We need an arm that picks rejected pieces off our production machines and drops them in a bin, because at the moment an operator stops the line and reaches in. It has to grip by vacuum. The rejects are flat, about 330 by 180 mm and up to 2 kg. Their height varies by ±4 mm, and a torn corner can leave one gripping point uncovered. Lift each piece at least 15 mm clear, then carry it 450 mm towards the machine at 400 mm/s. The up and down move should run at 150 mm/s. We want to trim the pick position by 5 mm on site. Expect grit and slivers.

It hangs on an upright plate 110 mm wide. Four M6 bolts come from behind, 82 mm apart along the travel and 45 mm apart in height. There are two 5 mm dowel holes, 34 and 68 mm back from the bolts nearest the pick, one 24.5 mm above the pattern's centre and one 24.5 mm below. The pick centre is 675 mm out from those near bolts, 93 mm in front of the plate's face, and the pieces lie 218 mm below the pattern's centre. Beside the plate you have 160 mm of room behind its face. Keep the whole arm within 1,650 mm long, 340 mm deep and 260 mm high with the grippers up, and under 12 kg so one fitter can hang it. You get 5 bar air and 24 V. A stop cuts the coil supply and dumps the main air, but a small second air line stays live. The piece must not fall then, and nor must the head.

We'd build about 20 a year, for no more than €4,500 each in parts and labour. We're a small machine builder with no budget for moulds or dies, and our longest machine bed takes 900 mm.

# The design

**What the pick asks of the arm**

There are only two places to stop along the beam and two in height. The 2 kg piece weighs 20 N, which is little. The bad case is the lift coming down on something hard under one cup only, because the beam, runner and guides then see the lift cylinder's full thrust far off its axis. I size the structure for that.

Two end positions, 5 bar on hand and €4,500 a unit point to air cylinders. A servo belt axis could stop anywhere, but nobody needs that, and it adds a motor, a drive and programming to every arm. A rodless cylinder would shorten the arm. Its slotted barrel and sealing band would lie among slivers, though, and I have 1,650 mm to use. So an ordinary round cylinder lies in line behind the rail. The arm comes to 1,494 mm.

**A beam longer than our bed**

From nose to tail the beam is 1,363 mm, and the bed takes 900. I lap two 15 mm plates at the host's bolts. The rail beam is 797 mm long and the cylinder beam 687 mm. Two 5 mm dowels locate the lap and stand 7 mm proud to enter the host plate. Four M5 screws hold the plates together until the host's M6 bolts clamp both. The rear cylinder foot then needs a 15 mm packer to stand level with the front one.

Both plates are 6061. In steel the same two would add about 5.4 kg (1,050 cm³ at 5.15 g/cm³ more), which breaks the 12 kg limit. The nose is cut down to 45 mm high. A 157 N push under the foremost cup acts 480 mm ahead of the end of that nose: 75 N m on 15 × 45²/6 = 5,060 mm³ is 15 MPa, and about 17 at the nose's last rail-screw hole. The payload makes the beam sag less than 0.3 mm, taking the whole 675 mm as 45 mm high. A flat plate is weaker in twist, and 157 N × 120 mm = 19 N m puts about 7 MPa into the nose, which I accept for a beam that is simply routed from plate.

**The traverse**

One size 25 rail with a single runner carries the head. The stalled lift loads the runner with 157 N × 213 mm = 33 N m in yaw, about the rail's normal, and 157 N × 100 mm = 16 N m in roll, so I order it against those figures, with steel scrapers for the grit. Two round shafts held at their ends would bend between them, while the rail is screwed to the beam every 60 mm. At 584 mm it ends 5 mm past the runner with the rod run in. A 704 mm rail would run 125 mm past and add 0.3 kg for nothing.

At 0.5 MPa a 32 mm bore gives 402 N out, and 346 N in against its 12 mm rod. I estimate 60 N to move the head, so there is plenty left to throttle the exhaust for an even speed. Pinned over about 640 mm, the rod buckles near 5 kN. The front foot is screwed down between the host's bolts, so I order the rod 72 mm longer than standard to reach the carriage. The moving 5.7 kg at 0.4 m/s holds 0.46 J, which the cylinder's air cushions must be rated for; their maker's figure isn't shown yet.

The carriage is 14 mm thick, so that its mid-plane lies on the rod's axis, 38 mm off the beam. A floating coupler ends in a steel T-fitting that drops into a slot in the carriage. A keeper screw stops it leaving the slot but lets it float.

An M8 bolt in a block on the nose trims the pick position by up to 8 mm. Its 12 mm urethane tip takes the full 402 N at 3.6 MPa. Once trimmed, it meets the head before the air cushion has run its full length, so that landing is to be tested.

**The lift and the cups**

Raised, the lips stand 20 mm above the work. A 30 mm stroke therefore pushes them 10 mm into their sprung buffers, which have 15 mm of travel. With the pieces ±4 mm in height, the buffers use 6 to 14 mm.

Frame, cups and piece weigh 3 kg, or 30 N. I allow 5 N for guide friction. A 20 mm bore cylinder with an 8 mm rod lifts with 132 N and pushes down with 157 N.

That 157 N on one cup, 132 mm off the axis, tilts the frame with 21 N m. Two 8 mm shafts, 157 mm apart, take about half each. Where the M4 thread hollows their lower ends, that is some 220 MPa in bending. Ball bushings would run more easily, but the balls would dent their tracks under that tilt. I use plain bronze bushes with graphite plugs.

Four 50 mm cups hold 4 × 1,963 mm² × 0.036 MPa = 283 N even at a poor 36 kPa of vacuum, and three hold 212 N. Each cup has a saving valve, so an uncovered one bleeds about 1.5 l/min of the ejector's 12. The cups hang on 3 mm S355 strips at the ends of an aluminium frame bar. A photoelectric sensor with 60 mm range looks down 53 mm to the lips and reports the piece.

**Lines that have to follow**

Three hoses and three leads cross the traverse in a bought chain of R48, eight diameters of the 6 mm vacuum hose. Standing on top of the beam, its loop would add about 117 mm and pass the 260 mm height limit. It lies on its side in a sheet tray behind the beam instead. That makes the arm 308 mm deep over the hoses. A radius of 75 mm would add 54 mm and break the depth limit. Where the lines pass the host's plate, they run in a channel 36 mm wide and 8 mm deep in the cylinder beam.

The valve terminal sits behind the cylinder beam. A pilot check valve on the lift cylinder's lower port traps air under the piston when the main air is dumped. In the terminal it would let the head sink if a hose beyond it burst. A short hose from the upper port opens it for lowering. The ejector has a latching valve and its own inlet on the live line, so it keeps its grip.

**Making and building twenty a year**

With no money for tooling, everything we make is routed, milled, turned, cut from ground shafting, or laser cut and bent. Cylinders, rail, buffers, chain, coupler and valves are bought. The two beams, the carriage, the crossbar and the small blocks are cut from aluminium plate or bar. Feet and strips are laser-cut steel, and the bracket and tray are 5052 sheet. Shoulders, grooves and pins place the pieces, so the fitter has little to align.

The beams are dowelled first, then take rail, runner and stop block. The head is built on the bench: crossbar on the carriage, lift cylinder into its groove, cup frame up into the bushes. It goes onto the runner with four screws. The long cylinder is laid on with its T-fitting in the slot, and tray, bracket, check valve, chain, terminal and hoses follow. In service the stop bolt, the grease nipple and the lift's throttle needles are all reached from the nose.

**Against the brief**

- Payload 2 kg: met by calculation, with one cup uncovered too. The vacuum left with a cup open is to be tested.
- Travel 450 mm: met with the stop bolt set to the end of the piston's stroke; each millimetre of trim takes one off. With 5 mm of trim 445 mm are left, a miss that stays open: it takes a longer stroke, or the buyer's yes to 445 mm. Speeds of 400 and 150 mm/s: force is ample; to be set and tested.
- Lift clear by 15 mm: met, 16 mm for the highest piece.
- Height variation ±4 mm: met, with 1 mm of buffer travel left.
- Trim 5 mm: met, 8 mm, but only towards the machine; whether outwards too is to be asked.
- Length 1,494 of 1,650, depth 308 of 340, height 232 of 260 mm: met.
- Room behind the plate's face: met, about 139 of 160 mm.
- Mounting and pick position: met, with bolts 82 × 45 mm, dowels 34 and 68 mm back, and the pick at 675, 93 and 218 mm.
- Grit and slivers: not shown. The runner has steel scrapers, but the guide bushes have no wipers in the model and need them.
- Mass under 12 kg: met on paper. My estimate is 8.9 kg, and a sum piece by piece comes nearer 10.2 kg. To be weighed.
- Piece and head held after a stop: missed in mid-move; at rest, provided for with dumped air and cut coils; how long the trapped air holds is to be tested. The check valve sits on the lift cylinder's lower port, so a burst hose doesn't empty that side. It shuts only once the upper port's air has gone out through its throttle. A stop during lowering therefore lets the head run on, at most to the end of its 30 mm stroke. On the way up the same throttle holds back about 3 bar (132 less 35 N, on 314 mm²), which can keep the valve open too, so a stop then may let the head sink back with the piece. How far it moves in either case is to be tested. The lift needs a rod lock that grips when the air goes, which isn't drawn yet.
- €4,500: not costed. Air drives, bought units and the lack of tooling serve it, but quotes and our hours have to be added up first.

Weak spots: a stall on one cup puts about 310 MPa into a cup strip, close to S355's yield, and pulls about 2.6 kN on the M4 screw under each guide shaft (10.4 N m over 4 mm). Before release the strips must become thicker (4 mm would bring 174 MPa), and the screw must be worked out with its preload. The urethane tip gives by perhaps half a millimetre under thrust, so the pick position shifts a little with air pressure.

design.py (build123d, millimetres) builds the pieces and their assembly, and ends with product, the parts list, where each made piece names the folder of its shop programs. Its other words: bodies: what moves as one, the first standing still; joins: how the copies of a body hold; joints: a tree, each at 0 in the pose drawn; stops: copies that meet at the end of a range; loops: pins that close a linkage; springs: their two ends; cables: drawn only; order: each copy with the way it comes from, and how far; show: about six seconds of the product at work; stands: false if it is held, hung or bolted down; mounted: what a wall, door or bench holds; limp: a chain's hinge; part_of: the larger machine; in_place: wound, tied or threaded where it sits; carries: the load of its use; yearly: how many are made in a year; spec: the ratings, loads, sizes and flows of such a product; drives: what moves each axis; tools: tool points with their payload. Part 1 of 3:

FILE: design.py
"""Scrap removal arm: a pneumatic traverse and lift with four sprung suction cups."""
import math

from build123d import *


# X runs from the beam's nose to the rear, Y from the beam's face backward; heights count from the rail's centre line.
RAIL_HEIGHT = 198  # over the raised cups' lips; the arm hangs on its host, and the work lies 20 mm under them
STROKE, LIFT_STROKE, BUFFER_STROKE = 450, 30, 15
SUPPLY_BAR = 5  # the host's compressed air, at which both cylinders are rated
LEAD_IN = 0.4
PITCH = {3: 0.5, 4: 0.7, 5: 0.8, 6: 1, 8: 1.25}
CLEAR = {3: 3.4, 4: 4.5, 5: 5.5, 6: 6.6}
COUNTERBORE = {3: 6.5, 4: 8, 5: 9.5, 6: 11}
CAP_HEAD = {3: (5.5, 2.5), 4: (7, 3), 5: (8.5, 4), 6: (10, 5)}  # ISO 4762: head, key

# Beams
BEAM_T = 15
BEAM_H, BEAM_END, BEAM_R = 63, 1363, 3
NOSE_L, NOSE_H, STEP_R_IN, STEP_R_OUT = 375, 45, 12, 5
LAP_END = 797
LAP_START = 676
NOTCH_X, NOTCH_W, NOTCH_DEPTH, CUTTER_R = 821, 16, 20, 3.5
BOLT_ROWS = (22.5, -22.5)
HOST_HOLES = [(x, z) for x in (692, 774) for z in BOLT_ROWS]  # the host's four M6 bolts come from behind
RIM_Z = 24.5
LAP_SCREWS = [(x, z) for x in (712, 788) for z in (RIM_Z, -RIM_Z)]
LAP_DOWELS = [(726, RIM_Z), (760, -RIM_Z)]
LAP_SINK, BEAM_TAP, SHORT_TAP = 7.5, 10, 9.2
DOWEL_D, DOWEL_L, DOWEL_IN = 5, 30, 8  # the lap's dowels stand 7 proud, and place the arm on its host too
DOWEL_FIT, DOWEL_PLAY = 0.02, 0.03  # tight in the rail beam or carriage and free in the other piece
PIN_D, PIN_L, PIN_ROOM, PIN_DRILL = 4, 12, 6.5, 8  # dowels of stop block and striker
PEG_D, PEG_L, PEG_IN, PEG_DRILL = 3, 10, 7, 8.5  # pairs of pressed pins place packer, strips, vacuum block, bracket, tray and terminal
PEG_HOLE, PEG_ROOM, PEG_SLOT = 3.3, 4, 6  # their holes in these pieces; the long tray's second one is a slot
GRIP_RELIEF, TRAY_TAP = 3, 11.6  # the threads under the front foot and the tray begin this deep, so that their screws can stretch
CHANNEL_W, CHANNEL_DEPTH, CHANNEL_END, CHANNEL_R = 36, 8, 1340, 8  # takes the hoses under the host's bracket, and ends before the rear foot's threads
WAY_X, WAY_L, WAY_H, WAY_R = 1110, 40, 30, 6  # hose way behind the barrel
GROMMET_T, GROMMET_LIP = 1.2, 1.5

# Profile rail and runner, size 25 low type: rail 23 x 18, M6 at 60; runner 48 x 33, M6 on 35 x 35
RAIL_X, RAIL_W, RAIL_T, RAIL_PITCH, RAIL_HOLES, RAIL_MARGIN, RAIL_SINK = 20, 23, 18, 60, 10, 22, 9
RAIL_L = (RAIL_HOLES - 1) * RAIL_PITCH + 2 * RAIL_MARGIN
RAIL_SEAT, RAIL_PLAY, SEAT_OVERRUN = 2, 0.2, 4  # the rail lies in a groove, against its lower edge
RAIL_SCREWS = [(RAIL_X + RAIL_MARGIN + k * RAIL_PITCH, 0) for k in range(RAIL_HOLES)]
RUNNER_X, RUNNER_W, RUNNER_H, RUNNER_GAP, RUNNER_L, RUNNER_CAP, RUNNER_HOLES = 108, 48, 33, 7, 58, 12, 35
RUNNER_SCREWS = [(RUNNER_X + a * RUNNER_HOLES / 2, b * RUNNER_HOLES / 2) for a in (-1, 1) for b in (-1, 1)]
RUNNER_FRONT = RUNNER_X - RUNNER_L / 2 - RUNNER_CAP
ROW_BALL_D, ROW_BALLS, ROW_PITCH = 3.5, 15, 3.85  # straight runs of the runner's four ball circuits
LOAD_ROWS = [(side * y, z) for side in (-1, 1) for y, z in ((10, 12.2), (RAIL_W / 2, RAIL_T))]
RETURN_ROWS = [(side * 18, z) for side in (-1, 1) for z in (11, RAIL_T)]
RUNNER_TAP, NIPPLE_AT, RUNNER_CAP_SCREWS, RUNNER_CAP_SINK = 10.5, 25, (-10, 10), 3

# End stop: the bolt meets a striker on the carriage. It stands at the end of the piston's stroke, and sets the pick position up to 8 mm short of it
STOP_L, STOP_TOP = 18, BEAM_H / 2
STOP_BOTTOM, STOP_T, STOP_SINK = -30, RAIL_T - RAIL_SEAT, 6  # a grease gun's nozzle passes over the block
STOP_SCREWS = [(STOP_L / 2, 25), (STOP_L / 2, -5)]
STOP_BOLT_X, STOP_BOLT_Z = -15, -20
STOP_BOLT_L, STOP_PIN = 50, (STOP_L / 2, 5)
STOP_HEAD_D, STOP_HEAD_T, STOP_TIP = 12, 3, 6  # the bolt's head backs a urethane tip as wide, which bears the cylinder's full thrust
STOP_TIP_X = STOP_BOLT_X + STOP_BOLT_L + STOP_HEAD_T
STRIKER_L, STRIKER_W, STRIKER_H, STRIKER_SINK, STRIKER_HOLES = 22, 12, 28, 6, (-5.5, 5.5)
STRIKER = (STOP_TIP_X + STOP_TIP + STRIKER_L / 2, STOP_BOLT_Z)
STRIKER_SCREWS = [(STRIKER[0] + x, STOP_BOLT_Z) for x in STRIKER_HOLES]

# Traverse cylinder, bore 32: noses M27 x 2, rod M10 x 1.25, ports G1/8
CYL_X, CYL_L, BORE, BARREL_D = 774, 544, 32, 33.6
CYL_END = CYL_X + CYL_L
HEAD_W, HEAD_D, HEAD_L, NOSE_D, NOSE_THREAD, PORT_AT, PORT_D = 36, 42, 23, 27, 19, 12, 9.73
SPIGOT_L, PAD_T, BUSH_D, BUSH_L, SEAL_W, LIP = 8, 2, 16, 14, 4, 0.55
PISTON_AT = HEAD_L + SPIGOT_L + PAD_T
PISTON_L = CYL_L - 2 * PISTON_AT - STROKE
PISTON_SEAL_AT, MAGNET_AT, WEAR_RING_AT = 2, 9, 15
ROD_D, ROD_THREAD, ROD_PITCH, ROD_THREAD_L, ROD_PROUD = 12, 10, 1.25, 28, 34
ROD_EXTRA = 72  # the cylinder is ordered with a longer rod, so that its coupler reaches the T-fitting
ROD_L = ROD_EXTRA + ROD_PROUD + STROKE + PISTON_AT
ROD_X = CYL_X + PISTON_AT - ROD_L
NOSE_NUT_AF, NOSE_NUT_T = 40, 11
BAND_AT, BAND_W, BAND_T, BAND_SCREW, LUG_W, LUG_TOP, SWITCH_W, SWITCH_TAIL = 45.5, 13, 0.5, 27.5, 16, 33.5, 7, 35
SWITCH_R = (BARREL_D + SWITCH_W) / 2
FLOW_ARM, FLOW_AT = 22, 10  # outlet of the flow controls

# Feet
FOOT_T, FOOT_L, FOOT_W, FOOT_TOP_W, FOOT_HOLES, FOOT_PIN_D = 4, 42, 65, 36, 30, 6
CYL_OFFSET, FOOT_H, FOOT_BEND, FOOT_KNEE, FOOT_EYE = 38, 60, 4, 18, 27.3
FRONT_FOOT_SCREWS = [(CYL_X - FOOT_HOLES, z) for z in BOLT_ROWS]
REAR_FOOT_SCREWS = [(CYL_END + FOOT_HOLES, z) for z in BOLT_ROWS]
PACKER_PINS = [(CYL_END + 12, z) for z in (RIM_Z, -RIM_Z)]

# Floating coupler, M10 x 1.25
COUPLER_D, COUPLER_L, COUPLER_NECK_D, COUPLER_NECK_L = 23, 49, 14, 4
COUPLER_AF, COUPLER_FLATS, COUPLER_TURN = 19, (17, 40), 25
ROD_IN = 16
COUPLER_X = ROD_X - ROD_THREAD_L + ROD_IN
CHAMBER_D, COUPLER_TAP, RING_D, RING_PITCH, RING_T, RING_BORE, RING_RELIEF = 16, 20, 18, 1, 6, 11, 2
RING_RECESS, RING_SLOT = (13.6, 1.2), (2.5, 1.5)
BALL_R, BALL_BACK, SEAT_D, SEAT_BORE, SEAT_FROM = 7, 5.5, 15.6, 10.4, 2
BALL_AT = COUPLER_L - RING_T - BALL_R
STUD_PROUD, STUD_NECK_D, STUD_NECK_L = 16, 9, 3
STUD_KEY = 5  # a hexagon key holds the stud through the T-fitting

# Carriage and T-fitting
CARRIAGE_BACK = RAIL_SEAT - RUNNER_H
CARRIAGE_T, SHOULDER_H = 2 * (CYL_OFFSET + CARRIAGE_BACK), 3  # a shoulder along the back's top edge rests on the runner's reference side
CARRIAGE_FACE = CARRIAGE_BACK - CARRIAGE_T
LIFT_X, LEG_W, LEG_END, ARM_END, ARM_H, ARM_R, KNEE_R, CORNER_CUT = 17, 60, -108, 151, 52, 3, 15, 14
WINDOW, WINDOW_D, TOOLING_HOLE, TOOLING_D, CARRIAGE_SINK = (20, -11.5), 45, (130, 0), 5, 6.5
TEE_X, TEE_HEAD_L, TEE_HEAD_H, TEE_L, TEE_NECK, TEE_R = 137, 7, 22, 17, 14, 0.5
TEE_END_PLAY, TEE_SIDE_PLAY, TEE_TAP = 0.1, 0.5, STUD_PROUD - STUD_NECK_L
TEE_SLOT_R = 1.6  # the slot's round corners lie beyond the head, so that the square shoulders bear over their width
KEEPER_X = TEE_X + (TEE_HEAD_L + TEE_END_PLAY) / 2
KEEPER_SINK, KEEPER_GROOVE_W, KEEPER_GROOVE_DEPTH = 5.5, 5.5, 3.5  # a screw's tip lets the T-fitting float, but not leave its slot

# Lift cylinder, bore 20: ports M5, rod M6
LIFT_W, LIFT_H, LIFT_FOOT = 40, 106, LEG_END
LIFT_D, LIFT_BORE, LIFT_ROD_D, LIFT_BUSH_D, LIFT_PILOT, LIFT_SINK = 36, 20, 8, 10, 14, 5.5
LIFT_FLOOR, LIFT_PAD, LIFT_PISTON_L = 25, 6, 25
LIFT_PISTON_AT = LIFT_FLOOR + LIFT_PAD + LIFT_STROKE
LIFT_COVER_AT = LIFT_PISTON_AT + LIFT_PISTON_L + LIFT_PAD
LIFT_SEAL_AT, LIFT_PISTON_SEAL_AT, LIFT_MAGNET_AT = 17, 16, 6
LIFT_Y = CARRIAGE_FACE - LIFT_D / 2
LIFT_SCREWS = [(LIFT_X + side * 12, -95) for side in (-1, 1)]
UPPER_PORT, LOWER_PORT = (LIFT_X + 6.5, -20), (LIFT_X - 6.5, -80)
PORT_WAY_D, ELBOW_AT, ELBOW_ARM, FITTING_D, HOSE_IN = 11, 20.5, 12, 8, 7
CHECK_L, CHECK_D, CHECK_NECK_L = 36, 12, 19  # the check valve's neck passes the carriage, and its body stands behind the bracket's foot
PILOT_X = LIFT_X - LEG_W / 2 - 6  # its pilot hose runs down beside the bracket
SLOT_X, SLOTS_Y, SLOT_SWITCH_L = 17.4, (-3, -11), 22
SLOT_SWITCHES_Z = (-50, -50 - LIFT_STROKE)

# Crossbar and guides: the leg stands in a rebate and the lift cylinder in a groove, both on one floor
CROSS_TOP, CROSS_L, CROSS_T, CROSS_TAPER, GROOVE_W, TUNNEL_W, TUNNEL_H = -104, 188, 18, 22, LIFT_W + 0.2, 15, 8
CROSS_W, CROSS_END_W, PILOT_WAY_D, CROSS_SINK, LEG_TAP = 48, 8, 14.5, 8, 12
CROSS_Z, GROOVE_DEPTH = CROSS_TOP - CROSS_T, CROSS_TOP - LEG_END
CROSS_SCREWS = [(side * 22, (LIFT_D + CARRIAGE_T) / 2) for side in (-1, 1)]
GUIDES = [(side * 78.5, 0) for side in (-1, 1)]
SHAFT_D, SHAFT_FIT, SHAFT_L = 8, 0.01, 80  # g6 shafting
SHAFT_SEAT, SHAFT_TAP = 5, 9
SLEEVE_D, SLEEVE_FIT, SLEEVE_L = 18, 0.03, 29
SLEEVE_PROUD = (SLEEVE_L - CROSS_T) / 2
SNAP_T, SNAP_GROOVE_D, SNAP_GROOVE_W = 1.2, 17, 1.3  # shaft snap ring SW18
BUSHING_D, BUSHING_L, BUSHING_FIT, SLEEVE_BORE = 15, 24, 0.02, 10  # plain linear bush in the size of ISO 10285 series 1, pressed into an H7 bore
BUSHING_BORE = SHAFT_D + 0.04  # D7, which leaves play for two shafts side by side
BUSHING_AT = (SLEEVE_L - BUSHING_L) / 2
HEX_AF = 14
ROD_END_L, ROD_END_HEX, ROD_END_D = 16, 7.5, 13.8
ROD_END_PILOT, ROD_END_PILOT_L, ROD_END_SEAT, PILOT_FIT = 10, 3, 3.5, 0.5  # the shafts place the frame, and the rod end is clamped where it stands

# Cup frame
FRAME_L, FRAME_T, FRAME_TOP = 248, 15, -130
FRAME_W, ROD_END_SINK, SHAFT_SINK, STRIP_SINK, FRAME_TAP = 30, 6.5, 4.5, 6, 12
FRAME_Z, FRAME_MID = FRAME_TOP - FRAME_T, FRAME_TOP - FRAME_T / 2
CUP_X = 122
CUP_Y = 50  # a second pair of cups stands behind the first
CUPS = [(a * CUP_X, b * CUP_Y) for a in (-1, 1) for b in (-1, 1)]
SHEET_T, STRIP_IN, STRIP_R = 3, 95, 12
STRIP_OUT, STRIP_WAIST, STRIP_EYE, STRIP_NOTCH, STRIP_SCREWS = 116, 28, 14.3, 7, [(106, 9), (106, -9)]
STRIP_PINS = [(100, 10), (112, -10)]  # they end flush with the strip
FRAME_PINS = [(side * x, side * y) for side in (-1, 1) for x, y in STRIP_PINS]
SENSOR_X, SENSOR_D, SENSOR_HOLE, SENSOR_L, SENSOR_TOP, SENSOR_SCREW_L = -99, 5, 5.1, 31, -81, 12
CLIP_X, CLIP_R, CLIP_T, CLIP_TAP = -58, 2.3, 1.6, 8  # strain relief of the sensor's lead

# Cup buffers, M14 x 1; their springs give 3 N at rest and 8 N at full travel
BUFFER_D, BUFFER_PITCH, BUFFER_L, BUFFER_TOP, BUFFER_NUT_T = 14, 1, 34, -110, 7
BUFFER_Z = BUFFER_TOP - BUFFER_L
HOLDER_TOP, HOLDER_L = BUFFER_Z - BUFFER_STROKE, 16
PLUNGER_D, STEM_D, STEM_FIT = 8, 6, 0.05
STEM_BORE, STEM_THREAD_L, CAP_THREAD, CAP_PITCH, CAP_TAP, CAP_BORE_L = 2.8, 8, 5, 0.5, 10, 18
PLUNGER_BUSH_D, PLUNGER_BUSH_L, STEM_BUSH_D, STEM_BUSH_L = 10, 7, 8, 4
SPRING_ROOM, SPRING_L, SPRING_D, SPRING_WIRE = 29, 22, 7.6, 0.55
PLUNGER_L = BUFFER_STROKE + SPRING_ROOM - SPRING_L
STEM_L = BUFFER_STROKE + BUFFER_L
CAP_L, CAP_NECK_D, CAP_NECK_L = 21, 10, 11
CAP_PORT_AT, PORT_TAP, BARB_L, BARB_HEX = 16, 5, 10, 3
CUP_D, CUP_FITTING_L = 52, 14
CUP_SEAL_RECESS = (8.5, 0.8)  # squeezes a 6 x 1 O-ring by a fifth
CUP_TOP = HOLDER_TOP - HOLDER_L - CUP_FITTING_L

# Energy chain, inside 15 x 30, R48: it lies on its side in a tray behind the beam
CHAIN_PITCH, CHAIN_H, CHAIN_W, CHAIN_IN_H, CHAIN_IN_W, CHAIN_PIN, CHAIN_PLAY, CHAIN_BAR = 25, 20, 38, 15, 30, 6, 0.2, 9
CHAIN_END_L, CHAIN_FOOT, CHAIN_HOLES_AT, CHAIN_HOLES, RELIEF_T = 40, 10.5, 23, (-9, 9), 6
BEND_LINKS, RUN_LINKS = 6, STROKE // (2 * CHAIN_PITCH)
LINKS, LINK_TURN = BEND_LINKS + RUN_LINKS, 180 / BEND_LINKS
CHAIN_R = CHAIN_PITCH / 2 / math.sin(math.radians(LINK_TURN / 2))
TRAY_X, TRAY_END, TRAY_Z, TRAY_TOP, TRAY_EDGE, TRAY_T, TRAY_BEND = 15, 570, -13, 25, 130, 1.5, 1.5
CHAIN_Z, CHAIN_MOVING_X, CHAIN_FIXED_Y = 9, 80, BEAM_T + TRAY_T + CHAIN_FOOT
CHAIN_FIXED_X, CHAIN_MOVING_Y = CHAIN_MOVING_X + RUN_LINKS * CHAIN_PITCH, CHAIN_FIXED_Y + 2 * CHAIN_R
FIXED_END_SCREWS, MOVING_END_SCREWS = [[(x + CHAIN_HOLES_AT, CHAIN_Z + z) for z in CHAIN_HOLES] for x in (CHAIN_FIXED_X, CHAIN_MOVING_X)]
TRAY_SCREWS = [(x, 18) for x in (28, 440, 555)]
TRAY_PINS = [(x, 0) for x, _ in TRAY_SCREWS[::2]]
TRAY_WINDOWS, TRAY_WINDOW_D = [(x, 70) for x in (370, 445, 520)], 60
CHAIN_NUT_AF, CHAIN_NUT_T = 7, 3.2  # ISO 4032 M4

# Vacuum block, hose bracket, throttles, clamps and valve terminal
BLOCK_W, BLOCK_L, EAR_SPAN, EAR_T, BLOCK_SCREWS, GALLERIES = 32, 36, 60, 6, (-24, 24), (15, 25)
INLET_TAP, INLET_L, SAVER_L, BLOCK_PINS = 7, 24, 12, (-12, 12)
BRACKET_T, BRACKET_BEND, BRACKET_FOOT, BRACKET_WEB, BRACKET_NECK, BRACKET_FLARE, BRACKET_CORNER, BRACKET_END = 4, 4, -75, -54, 32, (88, 116), 20, 115
BRACKET_LEFT, BRACKET_RIGHT, BRACKET_BACK = LIFT_X - LEG_W / 2, LIFT_X + LEG_W / 2, CHAIN_MOVING_Y + CHAIN_FOOT + BRACKET_T
BRACKET_SCREWS, BRACKET_PINS = [[(LIFT_X + side * x, -68.5) for side in (-1, 1)] for x in (22, 14)]
CLAMP_W, CLAMP_H, CLAMP_T, CLAMP_NIP, CLAMP_STUDS, MOVING_CLAMP_X, FIXED_CLAMP_X = 12, 45, 6, 0.2, (-18.5, 18.5), 56, 640
CLAMP_STUD_L, CLAMP_STUD_IN, CLAMP_HOLE, THROTTLE_STUD_L = 25, 7, 4.3, 18  # clamps and throttles slide onto studs, with the hoses in hand
LANES = {"sensor": (12.5, 3), "raise": (8, 4), "vacuum": (2, 6), "lower": (-4, 4), "is up": (-8.5, 3), "is down": (-12.5, 3)}  # place in the ribbon, diameter
RISERS = {name: (LIFT_X + LANES["vacuum"][0] - lane, BRACKET_BACK + CLAMP_T) for name, (lane, _) in LANES.items()}  # where each runs down behind the bracket
OVER_WEB, UNDER_WEB = BRACKET_WEB + BRACKET_T + FITTING_D / 2, BRACKET_WEB - FITTING_D / 2
THROTTLE_L, THROTTLE_NEEDLE, THROTTLE_HOLES = 36, 22, [(-7.5, -7), (-7.5, 7)]
THROTTLES = {"lower": (RISERS["lower"][0], 65, OVER_WEB), "raise": (RISERS["raise"][0], 95, UNDER_WEB)}  # both needles face the nose
FIXED_CLAMP_STUDS = [(FIXED_CLAMP_X, z) for z in CLAMP_STUDS]
MOVING_CLAMP_STUDS = [(MOVING_CLAMP_X, CHAIN_Z + z) for z in CLAMP_STUDS]
TERMINAL_X, TERMINAL_L, TERMINAL_H, TERMINAL_T, SOCKET_AT, PLUG_L = 980, 120, 60, 22, 12, 20
VALVE_X, VALVES_Z, EJECTOR_Z = TERMINAL_X + 8, (-13, -2), 11
TERMINAL_SCREWS = [(TERMINAL_X + a * 40, b * RIM_Z) for a in (-1, 1) for b in (-1, 1)]
TERMINAL_PINS = [(TERMINAL_X + side * 28, side * RIM_Z) for side in (-1, 1)]
FAN = (890, 855, 815)  # the lines close up from their sockets, then sink into the channel
FRONT_SOCKETS = {name: 25 - 10 * k for k, name in enumerate(LANES)}
REAR_SOCKETS = {"is home": (18, 3), "retract": (6, 6), "extend": (-6, 6), "is out": (-18, 3)}
SOCKETS = [(-1, FRONT_SOCKETS[name], d) for name, (_, d) in LANES.items()] + [(1, z, d) for z, d in REAR_SOCKETS.values()]
LEAD_D, BEND, RIBBON_BEND, LIFT_BOW = 3, {3: 11.5, 4: 14, 6: 21}, 26, 60  # radii of the fixed bends, and of the bow that follows the lift

UP, DOWN, FRONT, BACK, FORE, AFT = (0, 0, 0), (180, 0, 0), (90, 0, 0), (-90, 0, 0), (0, -90, 0), (0, 90, 0)  # where a piece's Z points
ON = (Align.CENTER, Align.CENTER, Align.MIN)
UNDER = (Align.CENTER, Align.CENTER, Align.MAX)
CUT = Mode.SUBTRACT


def outline(*corners, plane=Plane.XY):
    """A face through corners (u, v), or (u, v, radius) where one is rounded."""
    points = [c[:2] for c in corners]
    if sum(a[0] * b[1] - b[0] * a[1] for a, b in zip(points, points[1:] + points[:1])) < 0:
        points.reverse()
    with BuildSketch() as sketch:
        Polygon(*points, align=None)
        for u, v, radius in (c for c in corners if len(c) == 3):
            fillet(sketch.vertices().sort_by_distance((u, v, 0))[0], radius)
    return plane * sketch.face()


def half_section(*corners):
    """The half section of a round piece, through corners (diameter, z)."""
    return outline(*[(d / 2, z) for d, z in corners], plane=Plane.XZ)


def hexagon(across_flats, z=0):
    with BuildSketch() as sketch:
        RegularPolygon(across_flats / 2, 6, major_radius=False)
    return Pos(0, 0, z) * sketch.face()


def tap_drill(d, pitch=None):
    return round(d - (pitch or PITCH[d]) + 0.01, 1)


def drill_point(d):
    return d / 2 / math.tan(math.radians(59))


def bore(*steps, point=False, lead=LEAD_IN):
    """The room of a hole down from z = 0, in steps (diameter, depth), with a lead-in at its mouth."""
    corners, top = [(0, 0)] + [(steps[0][0] + 2 * lead, 0)] * bool(lead), lead
    for d, depth in steps:
        corners += [(d, -top), (d, -depth)]
        top = depth
    with BuildPart() as room:
        revolve(half_section(*corners, (0, -top - point * drill_point(steps[-1][0]))))
    return room.part


def tapped(d, depth, lead=LEAD_IN):
    """A blind tapped hole, drilled two pitches deeper than its thread."""
    return bore((d, depth), (tap_drill(d), depth + 2 * PITCH[d]), point=True, lead=lead)


def dowelled(d, depth, drilled):
    """A blind reamed hole."""
    return bore((d, depth), (round(d - 0.2, 1), drilled), point=True)


def pin_seat():
    """The reamed hole that a locating pin is pressed into."""
    return dowelled(PEG_D - DOWEL_FIT, PEG_IN, PEG_DRILL)


def pin_room():
    """The blind hole that goes over a locating pin."""
    return bore((PEG_HOLE, PEG_ROOM), point=True)


def relief(d):
    """The plain mouth of a tapped hole, which lengthens its screw's grip."""
    return bore((CLEAR[d], GRIP_RELIEF), point=True)


def sunk(d, sink, through):
    """A counterbored hole for a cap screw."""
    return bore((COUNTERBORE[d], sink), (CLEAR[d], through))


def spanner_flats(across, span):
    """What two flats take off a round piece between two heights."""
    with BuildPart() as room:
        with Locations(*[(0, side * (across / 2 + 5), span[0]) for side in (-1, 1)]):
            Box(30, 10, span[1] - span[0], align=ON)
    return room.part


# Made pieces

def rail_groove():
    front, rear, low, high = RAIL_X - SEAT_OVERRUN, RAIL_X + RAIL_L + SEAT_OVERRUN, -RAIL_W / 2, RAIL_W / 2 + RAIL_PLAY
    return outline((front, low, CUTTER_R), (rear, low, CUTTER_R), (rear, high, CUTTER_R), (front, high, CUTTER_R))


def make_rail_beam():
    top, groove = BEAM_H / 2, rail_groove()
    with BuildPart() as piece:
        extrude(outline((0, top), (0, top - NOSE_H), (NOSE_L, top - NOSE_H, STEP_R_IN), (NOSE_L, -top, STEP_R_OUT),
                        (LAP_END, -top, BEAM_R), (LAP_END, top, BEAM_R)), -BEAM_T)
        extrude(groove, -RAIL_SEAT, mode=CUT)
        with Locations(*[(x, z, -RAIL_SEAT) for x, z in RAIL_SCREWS], *HOST_HOLES, *FRONT_FOOT_SCREWS):
            add(bore((6, BEAM_T)), mode=CUT)
        with Locations(*FRONT_FOOT_SCREWS):
            add(relief(6), mode=CUT)
        with Locations(*STOP_SCREWS):
            add(bore((5, BEAM_T)), mode=CUT)
        with Locations(STOP_PIN):
            add(dowelled(PIN_D - DOWEL_FIT, PIN_L / 2, PIN_DRILL), mode=CUT)
        for places, room in ((LAP_SCREWS, tapped(5, BEAM_TAP)), (FIXED_CLAMP_STUDS + FIXED_END_SCREWS, tapped(4, SHORT_TAP)),
                             (TRAY_SCREWS, tapped(4, TRAY_TAP)), (TRAY_SCREWS, relief(4)), (TRAY_PINS, pin_seat()),
                             (LAP_DOWELS, dowelled(DOWEL_D - DOWEL_FIT, DOWEL_IN, BEAM_TAP))):
            with Locations(*[Location((x, z, -BEAM_T), DOWN) for x, z in places]):
                add(room, mode=CUT)
    return piece.part


def make_cylinder_beam():
    top, side, left, right = BEAM_H / 2, CHANNEL_W / 2, NOTCH_X - NOTCH_W / 2, NOTCH_X + NOTCH_W / 2
    with BuildPart() as piece:
        extrude(outline((LAP_START, top, BEAM_R), (LAP_START, -top, BEAM_R), (BEAM_END, -top, BEAM_R), (BEAM_END, top, BEAM_R), (right, top),
                        (right, top - NOTCH_DEPTH, CUTTER_R), (left, top - NOTCH_DEPTH, CUTTER_R), (left, top)), -BEAM_T)
        extrude(outline((LAP_START, -side), (CHANNEL_END, -side, CHANNEL_R), (CHANNEL_END, side, CHANNEL_R), (LAP_START, side),
                        plane=Plane.XY.offset(-BEAM_T)), CHANNEL_DEPTH, mode=CUT)
        with BuildSketch(), Locations((WAY_X, 0)):
            RectangleRounded(WAY_L, WAY_H, WAY_R)
        extrude(amount=-BEAM_T, mode=CUT)
        for places, d in ((REAR_FOOT_SCREWS, 6), (HOST_HOLES, CLEAR[6]), (LAP_DOWELS, DOWEL_D + DOWEL_PLAY)):
            with Locations(*places):
                add(bore((d, BEAM_T)), mode=CUT)
        with Locations(*PACKER_PINS):
            add(pin_seat(), mode=CUT)
        for places, room in ((LAP_SCREWS, sunk(5, LAP_SINK, BEAM_T)), (TERMINAL_SCREWS, tapped(4, BEAM_TAP)), (TERMINAL_PINS, pin_seat()),
                             (HOST_HOLES, bore((CLEAR[6], BEAM_T)))):
            with Locations(*[Location((x, z, -BEAM_T), DOWN) for x, z in places]):
                add(room, mode=CUT)
    return piece.part


def make_foot_packer():
    with BuildPart() as piece:
        with BuildSketch(), Locations((FOOT_L / 2, 0)):
            RectangleRounded(FOOT_L, BEAM_H, BEAM_R)
        extrude(amount=-BEAM_T)
        with Locations(*[(FOOT_HOLES, z) for z in BOLT_ROWS]):
            add(bore((CLEAR[6], BEAM_T)), mode=CUT)
        with Locations(*[Location((x - CYL_END, z, -BEAM_T), DOWN) for x, z in PACKER_PINS]):
            add(pin_room(), mode=CUT)
    return piece.part


def make_foot():
    half = FOOT_W / 2
    with BuildPart() as piece:
        extrude(outline((-FOOT_L, 0), (0, 0, FOOT_BEND + FOOT_T), (0, FOOT_H), (-FOOT_T, FOOT_H), (-FOOT_T, FOOT_T, FOOT_BEND), (-FOOT_L, FOOT_T),
                        plane=Plane.XZ), half, both=True)
        for side in (-1, 1):
            extrude(outline((side * half, FOOT_KNEE), (side * half, FOOT_H), (side * FOOT_TOP_W / 2, FOOT_H), plane=Plane.YZ), -FOOT_T, mode=CUT)
        with Locations(*[(-FOOT_HOLES, z, FOOT_T) for z in BOLT_ROWS]):
            Hole(CLEAR[6] / 2, FOOT_T)
        with Locations((-FOOT_HOLES, 0, FOOT_T)):
            Hole(FOOT_PIN_D / 2, FOOT_T)
        with Locations(Location((0, 0, CYL_OFFSET), AFT)):
            Hole(FOOT_EYE / 2, FOOT_T)
    return piece.part


def make_stop_block():
    with BuildPart() as piece:
        extrude(outline((0, STOP_BOTTOM), (STOP_L, STOP_BOTTOM), (STOP_L, STOP_TOP), (0, STOP_TOP)), -STOP_T)
        with Locations(*STOP_SCREWS):
            add(sunk(5, STOP_SINK, STOP_T), mode=CUT)
        with Locations(Location((0, STOP_BOLT_Z, -STOP_T / 2), FORE)):
            add(bore((8, STOP_L)), mode=CUT)
        with Locations(Location((*STOP_PIN, -STOP_T), DOWN)):
            add(dowelled(PIN_D + DOWEL_PLAY, PIN_ROOM, PIN_DRILL), mode=CUT)
    return piece.part


def make_striker():
    with BuildPart() as piece:
        Box(STRIKER_L, STRIKER_W, STRIKER_H, align=UNDER)
        with Locations(*[(x, 0) for x in STRIKER_HOLES]):
            add(sunk(4, STRIKER_SINK, STRIKER_H), mode=CUT)
        with Locations(Location((0, 0, -STRIKER_H), DOWN)):
            add(dowelled(PIN_D + DOWEL_PLAY, PIN_ROOM, PIN_DRILL), mode=CUT)
    return piece.part


def make_carriage():
    left, right, top = LIFT_X - LEG_W / 2, LIFT_X + LEG_W / 2, ARM_H / 2
    floor, lip = TEE_X, TEE_X + TEE_HEAD_L + TEE_END_PLAY
    head, neck = TEE_HEAD_H / 2 + TEE_SLOT_R, TEE_NECK / 2 + TEE_SIDE_PLAY
    slot = [(floor, head, TEE_SLOT_R), (lip, head, TEE_SLOT_R), (lip, neck, TEE_R), (ARM_END, neck)]
    with BuildPart() as piece:
        extrude(outline((left, LEG_END), (right, LEG_END), (right, -top, KNEE_R), (ARM_END, -top, ARM_R), (ARM_END, top, ARM_R),
                        (left + CORNER_CUT, top), (left, top - CORNER_CUT)), -CARRIAGE_T - SHOULDER_H)
        extrude(outline((left, LEG_END), (ARM_END, LEG_END), (ARM_END, RUNNER_W / 2), (left, RUNNER_W / 2), plane=Plane.XY.offset(-CARRIAGE_T)), -SHOULDER_H, mode=CUT)
        extrude(outline(*slot, *[(u, -v, *r) for u, v, *r in slot[::-1]]), -CARRIAGE_T, mode=CUT)
        chamfer(piece.faces().sort_by(Axis.Z)[-1].edges(), LEAD_IN)
        for places, d in (([WINDOW], WINDOW_D), ([TOOLING_HOLE], TOOLING_D), ([LOWER_PORT], PORT_WAY_D), (LIFT_SCREWS, 5)):
            with Locations(*places):
                add(bore((d, CARRIAGE_T)), mode=CUT)
        with Locations(*RUNNER_SCREWS):
            add(sunk(6, CARRIAGE_SINK, CARRIAGE_T), mode=CUT)
        with Locations(*[Location((x, z, -CARRIAGE_T), DOWN) for x, z in BRACKET_SCREWS + STRIKER_SCREWS]):
            add(tapped(4, SHORT_TAP), mode=CUT)
        with Locations(*[Location((x, z, -CARRIAGE_T), DOWN) for x, z in BRACKET_PINS]):
            add(pin_seat(), mode=CUT)
        with Locations(Location((*STRIKER, -CARRIAGE_T), DOWN)):
            add(dowelled(PIN_D - DOWEL_FIT, PIN_L / 2, PIN_DRILL), mode=CUT)
        with Locations(*[Location((LIFT_X + x, LEG_END, -CARRIAGE_T / 2), FRONT) for x, _ in CROSS_SCREWS]):
            add(tapped(5, LEG_TAP), mode=CUT)
        with Locations(Location((KEEPER_X, top, -CARRIAGE_T / 2), BACK)):
            add(bore((COUNTERBORE[4], KEEPER_SINK), (4, top)), mode=CUT)
    return piece.part


def make_tee_fitting():
    half = [(0, TEE_HEAD_H / 2, TEE_R), (TEE_HEAD_L, TEE_HEAD_H / 2, TEE_R), (TEE_HEAD_L, TEE_NECK / 2, TEE_R), (TEE_L, TEE_NECK / 2)]
    with BuildPart() as piece:
        extrude(outline(*half, *[(u, -v, *r) for u, v, *r in half[::-1]]), -CARRIAGE_T)
        with Locations(Location((TEE_L, 0, -CARRIAGE_T / 2), AFT)):
            add(bore((ROD_THREAD, TEE_TAP), (tap_drill(ROD_THREAD, ROD_PITCH), TEE_L)), mode=CUT)
        with Locations(*[(TEE_L / 2, side * (TEE_HEAD_H - KEEPER_GROOVE_DEPTH) / 2, -CARRIAGE_T / 2) for side in (-1, 1)]):  # it goes in either way up
            Box(TEE_L, KEEPER_GROOVE_DEPTH, KEEPER_GROOVE_W, mode=CUT)
    return piece.part


def make_crossbar():
    end, side, back = CROSS_L / 2, CROSS_W / 2, LIFT_D / 2 + CARRIAGE_T
    half = [(end - CROSS_TAPER, -side), (end, -CROSS_END_W / 2), (end, CROSS_END_W / 2), (end - CROSS_TAPER, side), (LEG_W / 2, side, WAY_R), (LEG_W / 2, back)]
    with BuildPart() as piece:
        extrude(outline(*half, *[(-u, *rest) for u, *rest in half[::-1]]), -CROSS_T)
        Box(GROOVE_W, 2 * back, GROOVE_DEPTH, align=UNDER, mode=CUT)
        with Locations((0, back - CARRIAGE_T / 2)):
            Box(CROSS_L, CARRIAGE_T, GROOVE_DEPTH, align=UNDER, mode=CUT)
        chamfer(piece.edges().group_by(Axis.Z)[-1], LEAD_IN)
        with Locations((0, 0, -CROSS_T)):
            Box(TUNNEL_W, 2 * back, TUNNEL_H, align=ON, mode=CUT)
        with Locations((0, 0, -GROOVE_DEPTH)):
            add(bore((PILOT_WAY_D, CROSS_T)), mode=CUT)
        with Locations(*GUIDES):
            add(bore((SLEEVE_D, CROSS_T)), mode=CUT)
        with Locations(*[Location((x, y, -CROSS_T), DOWN) for x, y in CROSS_SCREWS]):
            add(sunk(5, CROSS_SINK, CROSS_T), mode=CUT)
    return piece.part


def make_guide_sleeve():
    d = SLEEVE_D - SLEEVE_FIT
    with BuildPart() as piece:
        Cylinder(d / 2, SLEEVE_L, align=ON)
        Cylinder(SLEEVE_BORE / 2, SLEEVE_L, align=ON, mode=CUT)
        chamfer(piece.edges().filter_by(GeomType.CIRCLE), LEAD_IN)
        with Locations((0, 0, SLEEVE_L)):
            add(bore((BUSHING_D, SLEEVE_L - BUSHING_AT)), mode=CUT)
        for z in (SLEEVE_PROUD - SNAP_GROOVE_W, SLEEVE_L - SLEEVE_PROUD):
            revolve(half_section((SNAP_GROOVE_D, z), (SLEEVE_D, z), (SLEEVE_D, z + SNAP_GROOVE_W), (SNAP_GROOVE_D, z + SNAP_GROOVE_W)), mode=CUT)
    return piece.part


def make_guide_shaft():
    with BuildPart() as piece:
        Cylinder((SHAFT_D - SHAFT_FIT) / 2, SHAFT_L, align=ON)
        chamfer(piece.edges().sort_by(Axis.Z)[-1], 1)
        chamfer(piece.edges().sort_by(Axis.Z)[0], LEAD_IN)
        with Locations(Location((0, 0, 0), DOWN)):
            add(tapped(4, SHAFT_TAP), mode=CUT)
    return piece.part


def make_lift_rod_end():
    pilot = ROD_END_PILOT - PILOT_FIT
    with BuildPart() as piece:
        revolve(half_section((0, -ROD_END_PILOT_L), (pilot - 2 * LEAD_IN, -ROD_END_PILOT_L), (pilot, LEAD_IN - ROD_END_PILOT_L), (pilot, 0), (ROD_END_D, 0),
                             (ROD_END_D, ROD_END_L - LEAD_IN), (ROD_END_D - 2 * LEAD_IN, ROD_END_L), (0, ROD_END_L)))
        extrude(hexagon(HEX_AF), ROD_END_HEX)
        with Locations((0, 0, ROD_END_L), Location((0, 0, -ROD_END_PILOT_L), DOWN)):
            add(bore((6, ROD_END_L)), mode=CUT)
    return piece.part


def make_frame_bar():
    with BuildPart() as piece:
        Box(FRAME_L, FRAME_W, FRAME_T, align=UNDER)
        add(bore((ROD_END_PILOT, ROD_END_SEAT)), mode=CUT)
        with Locations(*GUIDES):
            add(bore((SHAFT_D, SHAFT_SEAT)), mode=CUT)
        with Locations((SENSOR_X, 0)):
            add(bore((SENSOR_HOLE, FRAME_T)), mode=CUT)
        for places, room in (([(0, 0)], sunk(6, ROD_END_SINK, FRAME_T)), (GUIDES, sunk(4, SHAFT_SINK, FRAME_T)),
                             ([(side * x, y) for side in (-1, 1) for x, y in STRIP_SCREWS], sunk(3, STRIP_SINK, FRAME_T))):
            with Locations(*[Location((x, y, -FRAME_T), DOWN) for x, y in places]):
                add(room, mode=CUT)
        with Locations(*[Location((x, FRAME_W / 2, -FRAME_T / 2), BACK) for x in BLOCK_SCREWS]):
            add(tapped(4, FRAME_TAP), mode=CUT)
        with Locations(*FRAME_PINS, *[Location((x, FRAME_W / 2, -FRAME_T / 2), BACK) for x in BLOCK_PINS]):
            add(pin_seat(), mode=CUT)
        with Locations(Location((SENSOR_X, FRAME_W / 2, -FRAME_T / 2), BACK)):
            add(tapped(4, FRAME_W / 2), mode=CUT)
        with Locations(Location((CLIP_X, FRAME_W / 2, -FRAME_T / 2), BACK)):
            add(tapped(3, CLIP_TAP), mode=CUT)
    return piece.part


def make_cup_strip():
    with BuildPart() as piece:
        with BuildSketch():
            for side in (-1, 1):
                eye = Vector(CUP_X, side * CUP_Y)
                inner, outer = Vector(STRIP_IN, side * FRAME_W / 2), Vector(STRIP_OUT, side * STRIP_WAIST)
                flanks = [eye + (p - eye).normalized().rotate(Axis.Z, way * math.degrees(math.acos(STRIP_R / (p - eye).length))) * STRIP_R
                          for p, way in ((inner, -side), (outer, side))]
                add(outline((STRIP_IN, 0), *[(p.X, p.Y) for p in (inner, flanks[0], eye, flanks[1], outer)], (STRIP_OUT, 0)))
                with Locations(eye):
                    Circle(STRIP_R)
                    Circle(STRIP_EYE / 2, mode=CUT)
            with Locations((STRIP_IN, 0)):
                SlotCenterToCenter(2 * (-SENSOR_X - STRIP_IN), STRIP_NOTCH, mode=CUT)
        extrude(amount=SHEET_T)
        with Locations(*STRIP_SCREWS):
            Hole(1.5)
        with Locations(*[Location((x, y, 0), DOWN) for x, y in STRIP_PINS]):
            add(bore((PEG_HOLE, SHEET_T)), mode=CUT)
    return piece.part


def make_vacuum_block():
    half = [(EAR_SPAN / 2, 0), (EAR_SPAN / 2, EAR_T), (BLOCK_W / 2, EAR_T, CUTTER_R), (BLOCK_W / 2, BLOCK_L)]
    with BuildPart() as piece:
        extrude(outline(*half, *[(-u, *rest) for u, *rest in half[::-1]]), -FRAME_T)
        with Locations(*[Location((side * BLOCK_W / 2, y, -FRAME_T / 2), way) for y in GALLERIES for side, way in ((-1, FORE), (1, AFT))]):
            add(bore((5, PORT_TAP), (tap_drill(5), BLOCK_W / 2 + 1)), mode=CUT)
        with Locations(Location((0, BLOCK_L, -FRAME_T / 2), BACK)):
            add(bore((6, INLET_TAP), (tap_drill(6), INLET_L), point=True), mode=CUT)
        with Locations(*[Location((x, EAR_T, -FRAME_T / 2), BACK) for x in BLOCK_SCREWS]):
            Hole(CLEAR[4] / 2, EAR_T)
        with Locations(*[Location((x, 0, -FRAME_T / 2), FRONT) for x in BLOCK_PINS]):
            add(pin_room(), mode=CUT)
    return piece.part


def bracket_flag():
    """Corners (x, z) of the hose bracket's upright, from the left of its neck round the flag that takes clamp and chain."""
    top, bottom = CHAIN_Z + CLAMP_H / 2, CHAIN_Z - CLAMP_H / 2
    return [(BRACKET_LEFT, top - BRACKET_CORNER, WAY_R), (BRACKET_LEFT + BRACKET_CORNER, top, WAY_R), (BRACKET_END, top, BEAM_R),
            (BRACKET_END, bottom, BEAM_R), (BRACKET_LEFT + BRACKET_NECK, bottom, WAY_R)]


def make_hose_bracket():
    inner, outer, web = BRACKET_BEND, BRACKET_BEND + BRACKET_T, BRACKET_WEB + BRACKET_T
    neck, foot, upright = BRACKET_LEFT + BRACKET_NECK, CARRIAGE_BACK + BRACKET_T, BRACKET_BACK - BRACKET_T
    with BuildPart() as piece:
        extrude(outline((CARRIAGE_BACK, BRACKET_FOOT), (foot, BRACKET_FOOT), (foot, BRACKET_WEB, inner), (BRACKET_BACK, BRACKET_WEB, outer),
                        (BRACKET_BACK, BEAM_H), (upright, BEAM_H), (upright, web, inner), (CARRIAGE_BACK, web, outer), plane=Plane.YZ), ARM_END, both=True)
        extrude(outline((BRACKET_LEFT, BRACKET_FOOT, BEAM_R), *bracket_flag(), (neck, web), (BRACKET_RIGHT, web), (BRACKET_RIGHT, BRACKET_FOOT, BEAM_R),
                        plane=Plane.XZ), 2 * BRACKET_BACK, both=True, mode=Mode.INTERSECT)
        extrude(outline(*zip((BRACKET_RIGHT, neck), BRACKET_FLARE), (neck, BRACKET_BACK), (BRACKET_RIGHT, BRACKET_BACK), plane=Plane.XY.offset(web)), -BRACKET_T, mode=CUT)
        for places, y, d in ((BRACKET_SCREWS, foot, CLEAR[4]), (MOVING_END_SCREWS, BRACKET_BACK, CLEAR[4]), (MOVING_CLAMP_STUDS, BRACKET_BACK, 4)):
            with Locations(*[Location((x, y, z), BACK) for x, z in places]):
                Hole(d / 2, BRACKET_T)
        with Locations(*[Location((x, CARRIAGE_BACK, z), FRONT) for x, z in BRACKET_PINS]):
            add(bore((PEG_HOLE, BRACKET_T)), mode=CUT)
        with Locations(*[(x, y, web) for x, y, _ in THROTTLES.values()]), Locations(*THROTTLE_HOLES):
            Hole(1.5, BRACKET_T)
    return piece.part


def make_chain_tray():
    wall, floor = BEAM_T + TRAY_T, TRAY_Z + TRAY_T
    with BuildPart() as piece:
        extrude(outline((BEAM_T, TRAY_TOP), (BEAM_T, TRAY_Z, TRAY_BEND + TRAY_T), (TRAY_EDGE, TRAY_Z), (TRAY_EDGE, floor), (wall, floor, TRAY_BEND), (wall, TRAY_TOP),
                        plane=Plane.YZ.offset(TRAY_X)), TRAY_END - TRAY_X)
        fillet(piece.edges().filter_by(Axis.Z).group_by(Axis.Y)[-1] + piece.edges().filter_by(Axis.Y).group_by(Axis.Z)[-1], WAY_R)
        with Locations(*[Location((x, wall, z), BACK) for x, z in TRAY_SCREWS + FIXED_END_SCREWS]):
            Hole(CLEAR[4] / 2, TRAY_T)
        with BuildSketch(Plane.XZ.offset(-wall)):
            with Locations(TRAY_PINS[0]):
                Circle(PEG_HOLE / 2)
            with Locations(TRAY_PINS[1]):
                SlotOverall(PEG_SLOT, PEG_HOLE)
        extrude(amount=TRAY_T, mode=CUT)
        with Locations(*[(x, y, floor) for x, y in TRAY_WINDOWS]):
            Hole(TRAY_WINDOW_D / 2, TRAY_T)
    return piece.part


def make_hose_clamp():
    with BuildPart() as piece:
        Box(CLAMP_W, CLAMP_H, CLAMP_T, align=UNDER)
        for place, d in LANES.values():
            with Locations(Location((0, place, CLAMP_NIP), AFT)):
                Cylinder(d / 2, CLAMP_W, mode=CUT)
        with Locations(*[(0, y) for y in CLAMP_STUDS]):
            Hole(CLAMP_HOLE / 2)
    return piece.part


# Bought pieces

def make_ring(inside, outside, length):
    """A plain bush, pad, magnet or wear ring."""
    with BuildPart() as piece:
        revolve(half_section((inside, 0), (outside, 0), (outside, length), (inside, length)))
    return piece.part


def make_lip_seal(inside, outside, inward, outward):
    """A U-seal, open toward +Z; its sliding lip stands out by its preload."""
    lips = inside - 2 * inward, outside + 2 * outward
    with BuildPart() as piece:
        revolve(half_section((inside, 0), (outside, 0), (lips[1], SEAL_W / 2), (lips[1], SEAL_W), (outside - 1.6, SEAL_W), ((inside + outside) / 2, SEAL_W - 1),
                             (inside + 1.6, SEAL_W), (lips[0], SEAL_W), (lips[0], SEAL_W / 2)))
    return piece.part


def make_cap_screw(d, length):
    head, key = CAP_HEAD[d]
    with BuildPart() as piece:
        revolve(half_section((0, -length), (d - 1, -length), (d, 0.5 - length), (d, 0), (head, 0), (head, 0.9 * d), (head - 0.2 * d, d), (0, d)))
        extrude(hexagon(key, d), -0.55 * d, mode=CUT)
    return piece.part


def make_set_screw(d, length):
    with BuildPart() as piece:
        revolve(half_section((0, -length), (d - 1, -length), (d, 0.5 - length), (d, 0), (0, 0)))
        extrude(hexagon(d / 2), -0.6 * d, mode=CUT)
    return piece.part


def make_stop_bolt():
    """It is set by the socket in its tail."""
    with BuildPart() as piece:
        revolve(half_section((0, 0), (7, 0), (8, -0.5), (8, -STOP_BOLT_L), (0, -STOP_BOLT_L)))
        with Locations((0, 0, -STOP_BOLT_L)):
            Cylinder(STOP_HEAD_D / 2, STOP_HEAD_T, align=UNDER)
        extrude(hexagon(4), -5, mode=CUT)
    return piece.part


def make_stop_tip():
    with BuildPart() as piece:
        Cylinder(STOP_HEAD_D / 2, STOP_TIP, align=ON)
        chamfer(piece.edges().sort_by(Axis.Z)[-1], LEAD_IN)
    return piece.part


def make_nut(d, across_flats, thick):
    corner, bevel = 1.16 * across_flats, 0.05 * across_flats
    with BuildPart() as piece:
        extrude(hexagon(across_flats), thick)
        revolve(half_section((d, 0), (across_flats - 0.2, 0), (corner, bevel), (corner, thick - bevel), (across_flats - 0.2, thick), (d, thick)), mode=Mode.INTERSECT)
    return piece.part


def make_lock_nut(d, across_flats):
    """ISO 10511, with its nylon ring in a crimped collar."""
    metal, top = 0.8 * d, d + 1
    with BuildPart() as piece:
        add(make_nut(d, across_flats, metal))
        revolve(half_section((d, metal), (0.94 * across_flats, metal), (0.8 * across_flats, top), (d, top)))
    return piece.part


def make_clinch_stud(d, length):
    """Its head is pressed flush into the sheet's far face, at z = 0."""
    with BuildPart() as piece:
        Cylinder(d / 2, length, align=ON)
        chamfer(piece.edges().sort_by(Axis.Z)[-1], LEAD_IN)
    return piece.part


def make_dowel(d, length):
    with BuildPart() as piece:
        Cylinder(d / 2, length, align=ON)
        chamfer(piece.edges().filter_by(GeomType.CIRCLE), d / 10)
    return piece.part

def make_o_ring(inside, cord):
    with BuildPart() as piece:
        Torus((inside + cord) / 2, cord / 2)
    return piece.part


def make_grommet():
    web = BEAM_T - CHANNEL_DEPTH
    with BuildPart() as piece:
        for z, thick, out, mode in ((-GROMMET_T, GROMMET_T, GROMMET_LIP, Mode.ADD), (0, web, 0, Mode.ADD), (web, GROMMET_T, GROMMET_LIP, Mode.ADD),
                                    (-GROMMET_T, web + 2 * GROMMET_T, -GROMMET_T, CUT)):
            with BuildSketch(Plane.XY.offset(z)):
                RectangleRounded(WAY_L + 2 * out, WAY_H + 2 * out, WAY_R + out)
            extrude(amount=thick, mode=mode)
    return piece.part


def make_lead_clip():
    reach = FRAME_T / 2 - CLIP_R
    with BuildPart() as piece:
        Box(7, 2 * reach, CLIP_T, align=ON)
        Hole(CLEAR[3] / 2)
        with Locations(Location((0, reach, CLIP_R), AFT)):
            Cylinder(CLIP_R, 7)
            Cylinder(LEAD_D / 2, 7, mode=CUT)
    return piece.part


def make_snap_ring():
    with BuildPart() as piece:
        add(make_ring(SNAP_GROOVE_D, 20.5, SNAP_T))
        with Locations((0, SLEEVE_D / 2)):
            Box(2, 4, SNAP_T, align=ON, mode=CUT)
    return piece.part


def rail_section(play=0):
    side = RAIL_W / 2 + play
    half = [(side, 0), (side, 7), (side - 3, 9), (side - 3, 11), (side, 13.5 - play), (side, RAIL_T + play)]
    return outline(*half, *[(-u, v) for u, v in half[::-1]], plane=Plane.YZ)


def make_ball_row():
    """One row of the runner's balls in their cage strip."""
    with BuildPart() as piece:
        Cylinder(0.6, (ROW_BALLS - 1) * ROW_PITCH)
        with Locations(*[(0, 0, (k - (ROW_BALLS - 1) / 2) * ROW_PITCH) for k in range(ROW_BALLS)]):
            Sphere(ROW_BALL_D / 2)
    return piece.part


def make_rail():
    with BuildPart() as piece:
        extrude(rail_section(), RAIL_L)
        with Locations(*[Location((0, y, z), AFT) for y, z in LOAD_ROWS]):
            Cylinder(ROW_BALL_D / 2 + 0.02, RAIL_L, align=ON, mode=CUT)
        with Locations(*[(x - RAIL_X, 0, RAIL_T) for x, _ in RAIL_SCREWS]):
            CounterBoreHole(3.5, 5.5, RAIL_SINK, RAIL_T)
    return piece.part


def make_runner():
    with BuildPart() as piece:
        with Locations((0, 0, RUNNER_GAP)):
            Box(RUNNER_L, RUNNER_W, RUNNER_H - RUNNER_GAP, align=ON)
        chamfer(piece.edges().filter_by(Axis.X), 1)
        extrude(rail_section(0.04), RUNNER_L, both=True, mode=CUT)
        with Locations(*[Location((0, y, z), AFT) for y, z in LOAD_ROWS + RETURN_ROWS]):
            Cylinder(ROW_BALL_D / 2 + 0.02, RUNNER_L, mode=CUT)
        with Locations(*[(x - RUNNER_X, z, RUNNER_H) for x, z in RUNNER_SCREWS]):
            Hole(3, RUNNER_TAP)
        with Locations(*[Location((side * RUNNER_L / 2, y, NIPPLE_AT), AFT) for side in (-1, 1) for y in RUNNER_CAP_SCREWS]):
            Hole(1.5, RUNNER_TAP)
    return piece.part


def make_runner_cap():
    """Ball return cap with its wiper and steel scraper."""
    with BuildPart() as piece:
        with Locations((0, 0, RUNNER_GAP)):
            Box(RUNNER_CAP, RUNNER_W - 1, RUNNER_H - RUNNER_GAP - 1, align=ON)
        chamfer(piece.edges().filter_by(Axis.X).group_by(Axis.Z)[-1], 3)
        extrude(rail_section(0.1), RUNNER_CAP, both=True, mode=CUT)
        with Locations(*[Location((RUNNER_CAP / 2, y, NIPPLE_AT), AFT) for y in RUNNER_CAP_SCREWS]):
            CounterBoreHole(1.7, 3, RUNNER_CAP_SINK)
        with Locations(Location((RUNNER_CAP / 2, 0, NIPPLE_AT), AFT)):
            Hole(3, 7)
    return piece.part


def make_grease_nipple():
    with BuildPart() as piece:
        extrude(hexagon(8), 4)
        revolve(half_section((0, -5), (6, -5), (6, 4), (4.5, 4), (4.5, 7), (6.5, 8.5), (6.5, 10), (4, 12), (0, 12)))
    return piece.part


def make_head(with_rod):
    floor = HEAD_L + SPIGOT_L
    with BuildPart() as piece:
        Box(HEAD_W, HEAD_W, HEAD_L, align=ON)
        Cylinder(HEAD_D / 2, HEAD_L, align=ON, mode=Mode.INTERSECT)
        revolve(half_section((0, -NOSE_THREAD), (NOSE_D - 3, -NOSE_THREAD), (NOSE_D, 1.5 - NOSE_THREAD), (NOSE_D, HEAD_L), (BORE, HEAD_L), (BORE, floor), (0, floor)))
        revolve(half_section((0, 4), (BUSH_D, 4), (BUSH_D, floor), (0, floor)), mode=CUT)
        if with_rod:
            seal = BUSH_L - NOSE_THREAD
            revolve(half_section((0, -NOSE_THREAD), (BUSH_D, -NOSE_THREAD), (BUSH_D, seal), (ROD_D + 6, seal), (ROD_D + 6, seal + SEAL_W),
                                 (ROD_D + 1, seal + SEAL_W), (ROD_D + 1, floor), (0, floor)), mode=CUT)
        with Locations(Location((0, -HEAD_W / 2, PORT_AT), FRONT)):
            add(bore((PORT_D, 8), (5, HEAD_W / 2)), mode=CUT)
    return piece.part


def make_piston():
    with BuildPart() as piece:
        add(make_ring(8, BORE - 0.4, PISTON_L))
        for z, root, width in ((PISTON_SEAL_AT, BORE - 8, SEAL_W), (MAGNET_AT, BORE - 10, 4), (WEAR_RING_AT, BORE - 3, 5),
                               (PISTON_L - PISTON_SEAL_AT - SEAL_W, BORE - 8, SEAL_W)):
            with Locations((0, 0, z)):
                add(make_ring(root, BORE, width), mode=CUT)
    return piece.part


def make_piston_rod():
    with BuildPart() as piece:
        revolve(half_section((0, -ROD_THREAD_L), (ROD_THREAD - 2, -ROD_THREAD_L), (ROD_THREAD, 1 - ROD_THREAD_L), (ROD_THREAD, 0), (ROD_D, 0),
                             (ROD_D, ROD_L), (8, ROD_L), (8, ROD_L + PISTON_L), (0, ROD_L + PISTON_L)))
        add(spanner_flats(10, (0, 8)), mode=CUT)
    return piece.part


def make_coupler_housing():
    floor, thread_end, core = BALL_AT - BALL_R, COUPLER_L - RING_T, tap_drill(ROD_THREAD, ROD_PITCH)
    with BuildPart() as piece:
        revolve(half_section((core, 0), (COUPLER_NECK_D, 0), (COUPLER_NECK_D, COUPLER_NECK_L), (COUPLER_D - 1, COUPLER_NECK_L),
                             (COUPLER_D, COUPLER_NECK_L + 0.5), (COUPLER_D, COUPLER_L - 1), (COUPLER_D - 2, COUPLER_L), (core, COUPLER_L)))
        with Locations((0, 0, COUPLER_L)):
            add(bore((RING_D, RING_T), (CHAMBER_D, COUPLER_L - floor)), mode=CUT)
        with Locations((0, 0, thread_end)):
            Cylinder(RING_D / 2 + 0.1, RING_RELIEF, align=UNDER, mode=CUT)
        with Locations(Location((0, 0, 0), DOWN)):
            add(bore((ROD_THREAD, COUPLER_TAP)), mode=CUT)
        add(spanner_flats(COUPLER_AF, COUPLER_FLATS), mode=CUT)
    return piece.part


def make_coupler_stud():
    neck = BALL_R + RING_T
    root, tip = neck + STUD_NECK_L, neck + STUD_PROUD
    with BuildPart() as piece:
        Sphere(BALL_R)
        split(bisect_by=Plane.XY.offset(-BALL_BACK))
        revolve(half_section((0, 0), (ROD_THREAD, 0), (ROD_THREAD, neck), (STUD_NECK_D, neck), (STUD_NECK_D, root), (ROD_THREAD, root),
                             (ROD_THREAD, tip - 1), (ROD_THREAD - 2, tip), (0, tip)))
        extrude(hexagon(STUD_KEY, tip), -STUD_KEY, mode=CUT)
    return piece.part


def make_coupler_seat():
    with BuildPart() as piece:
        revolve(half_section((SEAT_BORE, SEAT_FROM), (SEAT_D, SEAT_FROM), (SEAT_D, BALL_R - LEAD_IN), (SEAT_D - 2 * LEAD_IN, BALL_R), (SEAT_BORE, BALL_R)))
        Sphere(BALL_R + 0.02, mode=CUT)
    return piece.part


def make_coupler_ring():
    (recess_d, recess_t), (slot_w, slot_depth) = RING_RECESS, RING_SLOT
    with BuildPart() as piece:
        revolve(half_section((recess_d, 0), (RING_D - 1.4, 0), (RING_D, 0.7), (RING_D, RING_T), (RING_BORE, RING_T), (RING_BORE, recess_t), (recess_d, recess_t)))
        with Locations((0, 0, RING_T)):
            Box(slot_w, RING_D, slot_depth, align=UNDER, mode=CUT)
    return piece.part


def make_flow_control():
    """Meter-out elbow, G1/8 to 6 mm hose; the hose leaves along +X."""
    with BuildPart() as piece:
        revolve(half_section((0, -6), (PORT_D, -6), (PORT_D, 0), (14, 0), (14, 16), (13, 17), (0, 17)))
        extrude(hexagon(10, 17), 4)
        with Locations((0, 0, 21)):
            Box(5, 1, 1.5, align=UNDER, mode=CUT)
        with Locations(Location((FLOW_ARM, 0, FLOW_AT), AFT)):
            Cylinder(5.5, FLOW_ARM, align=UNDER)
            add(bore((6, 12), (3, FLOW_ARM)), mode=CUT)
        with Locations((0, 0, -6)):
            Cylinder(2.5, 19, align=ON, mode=CUT)
    return piece.part
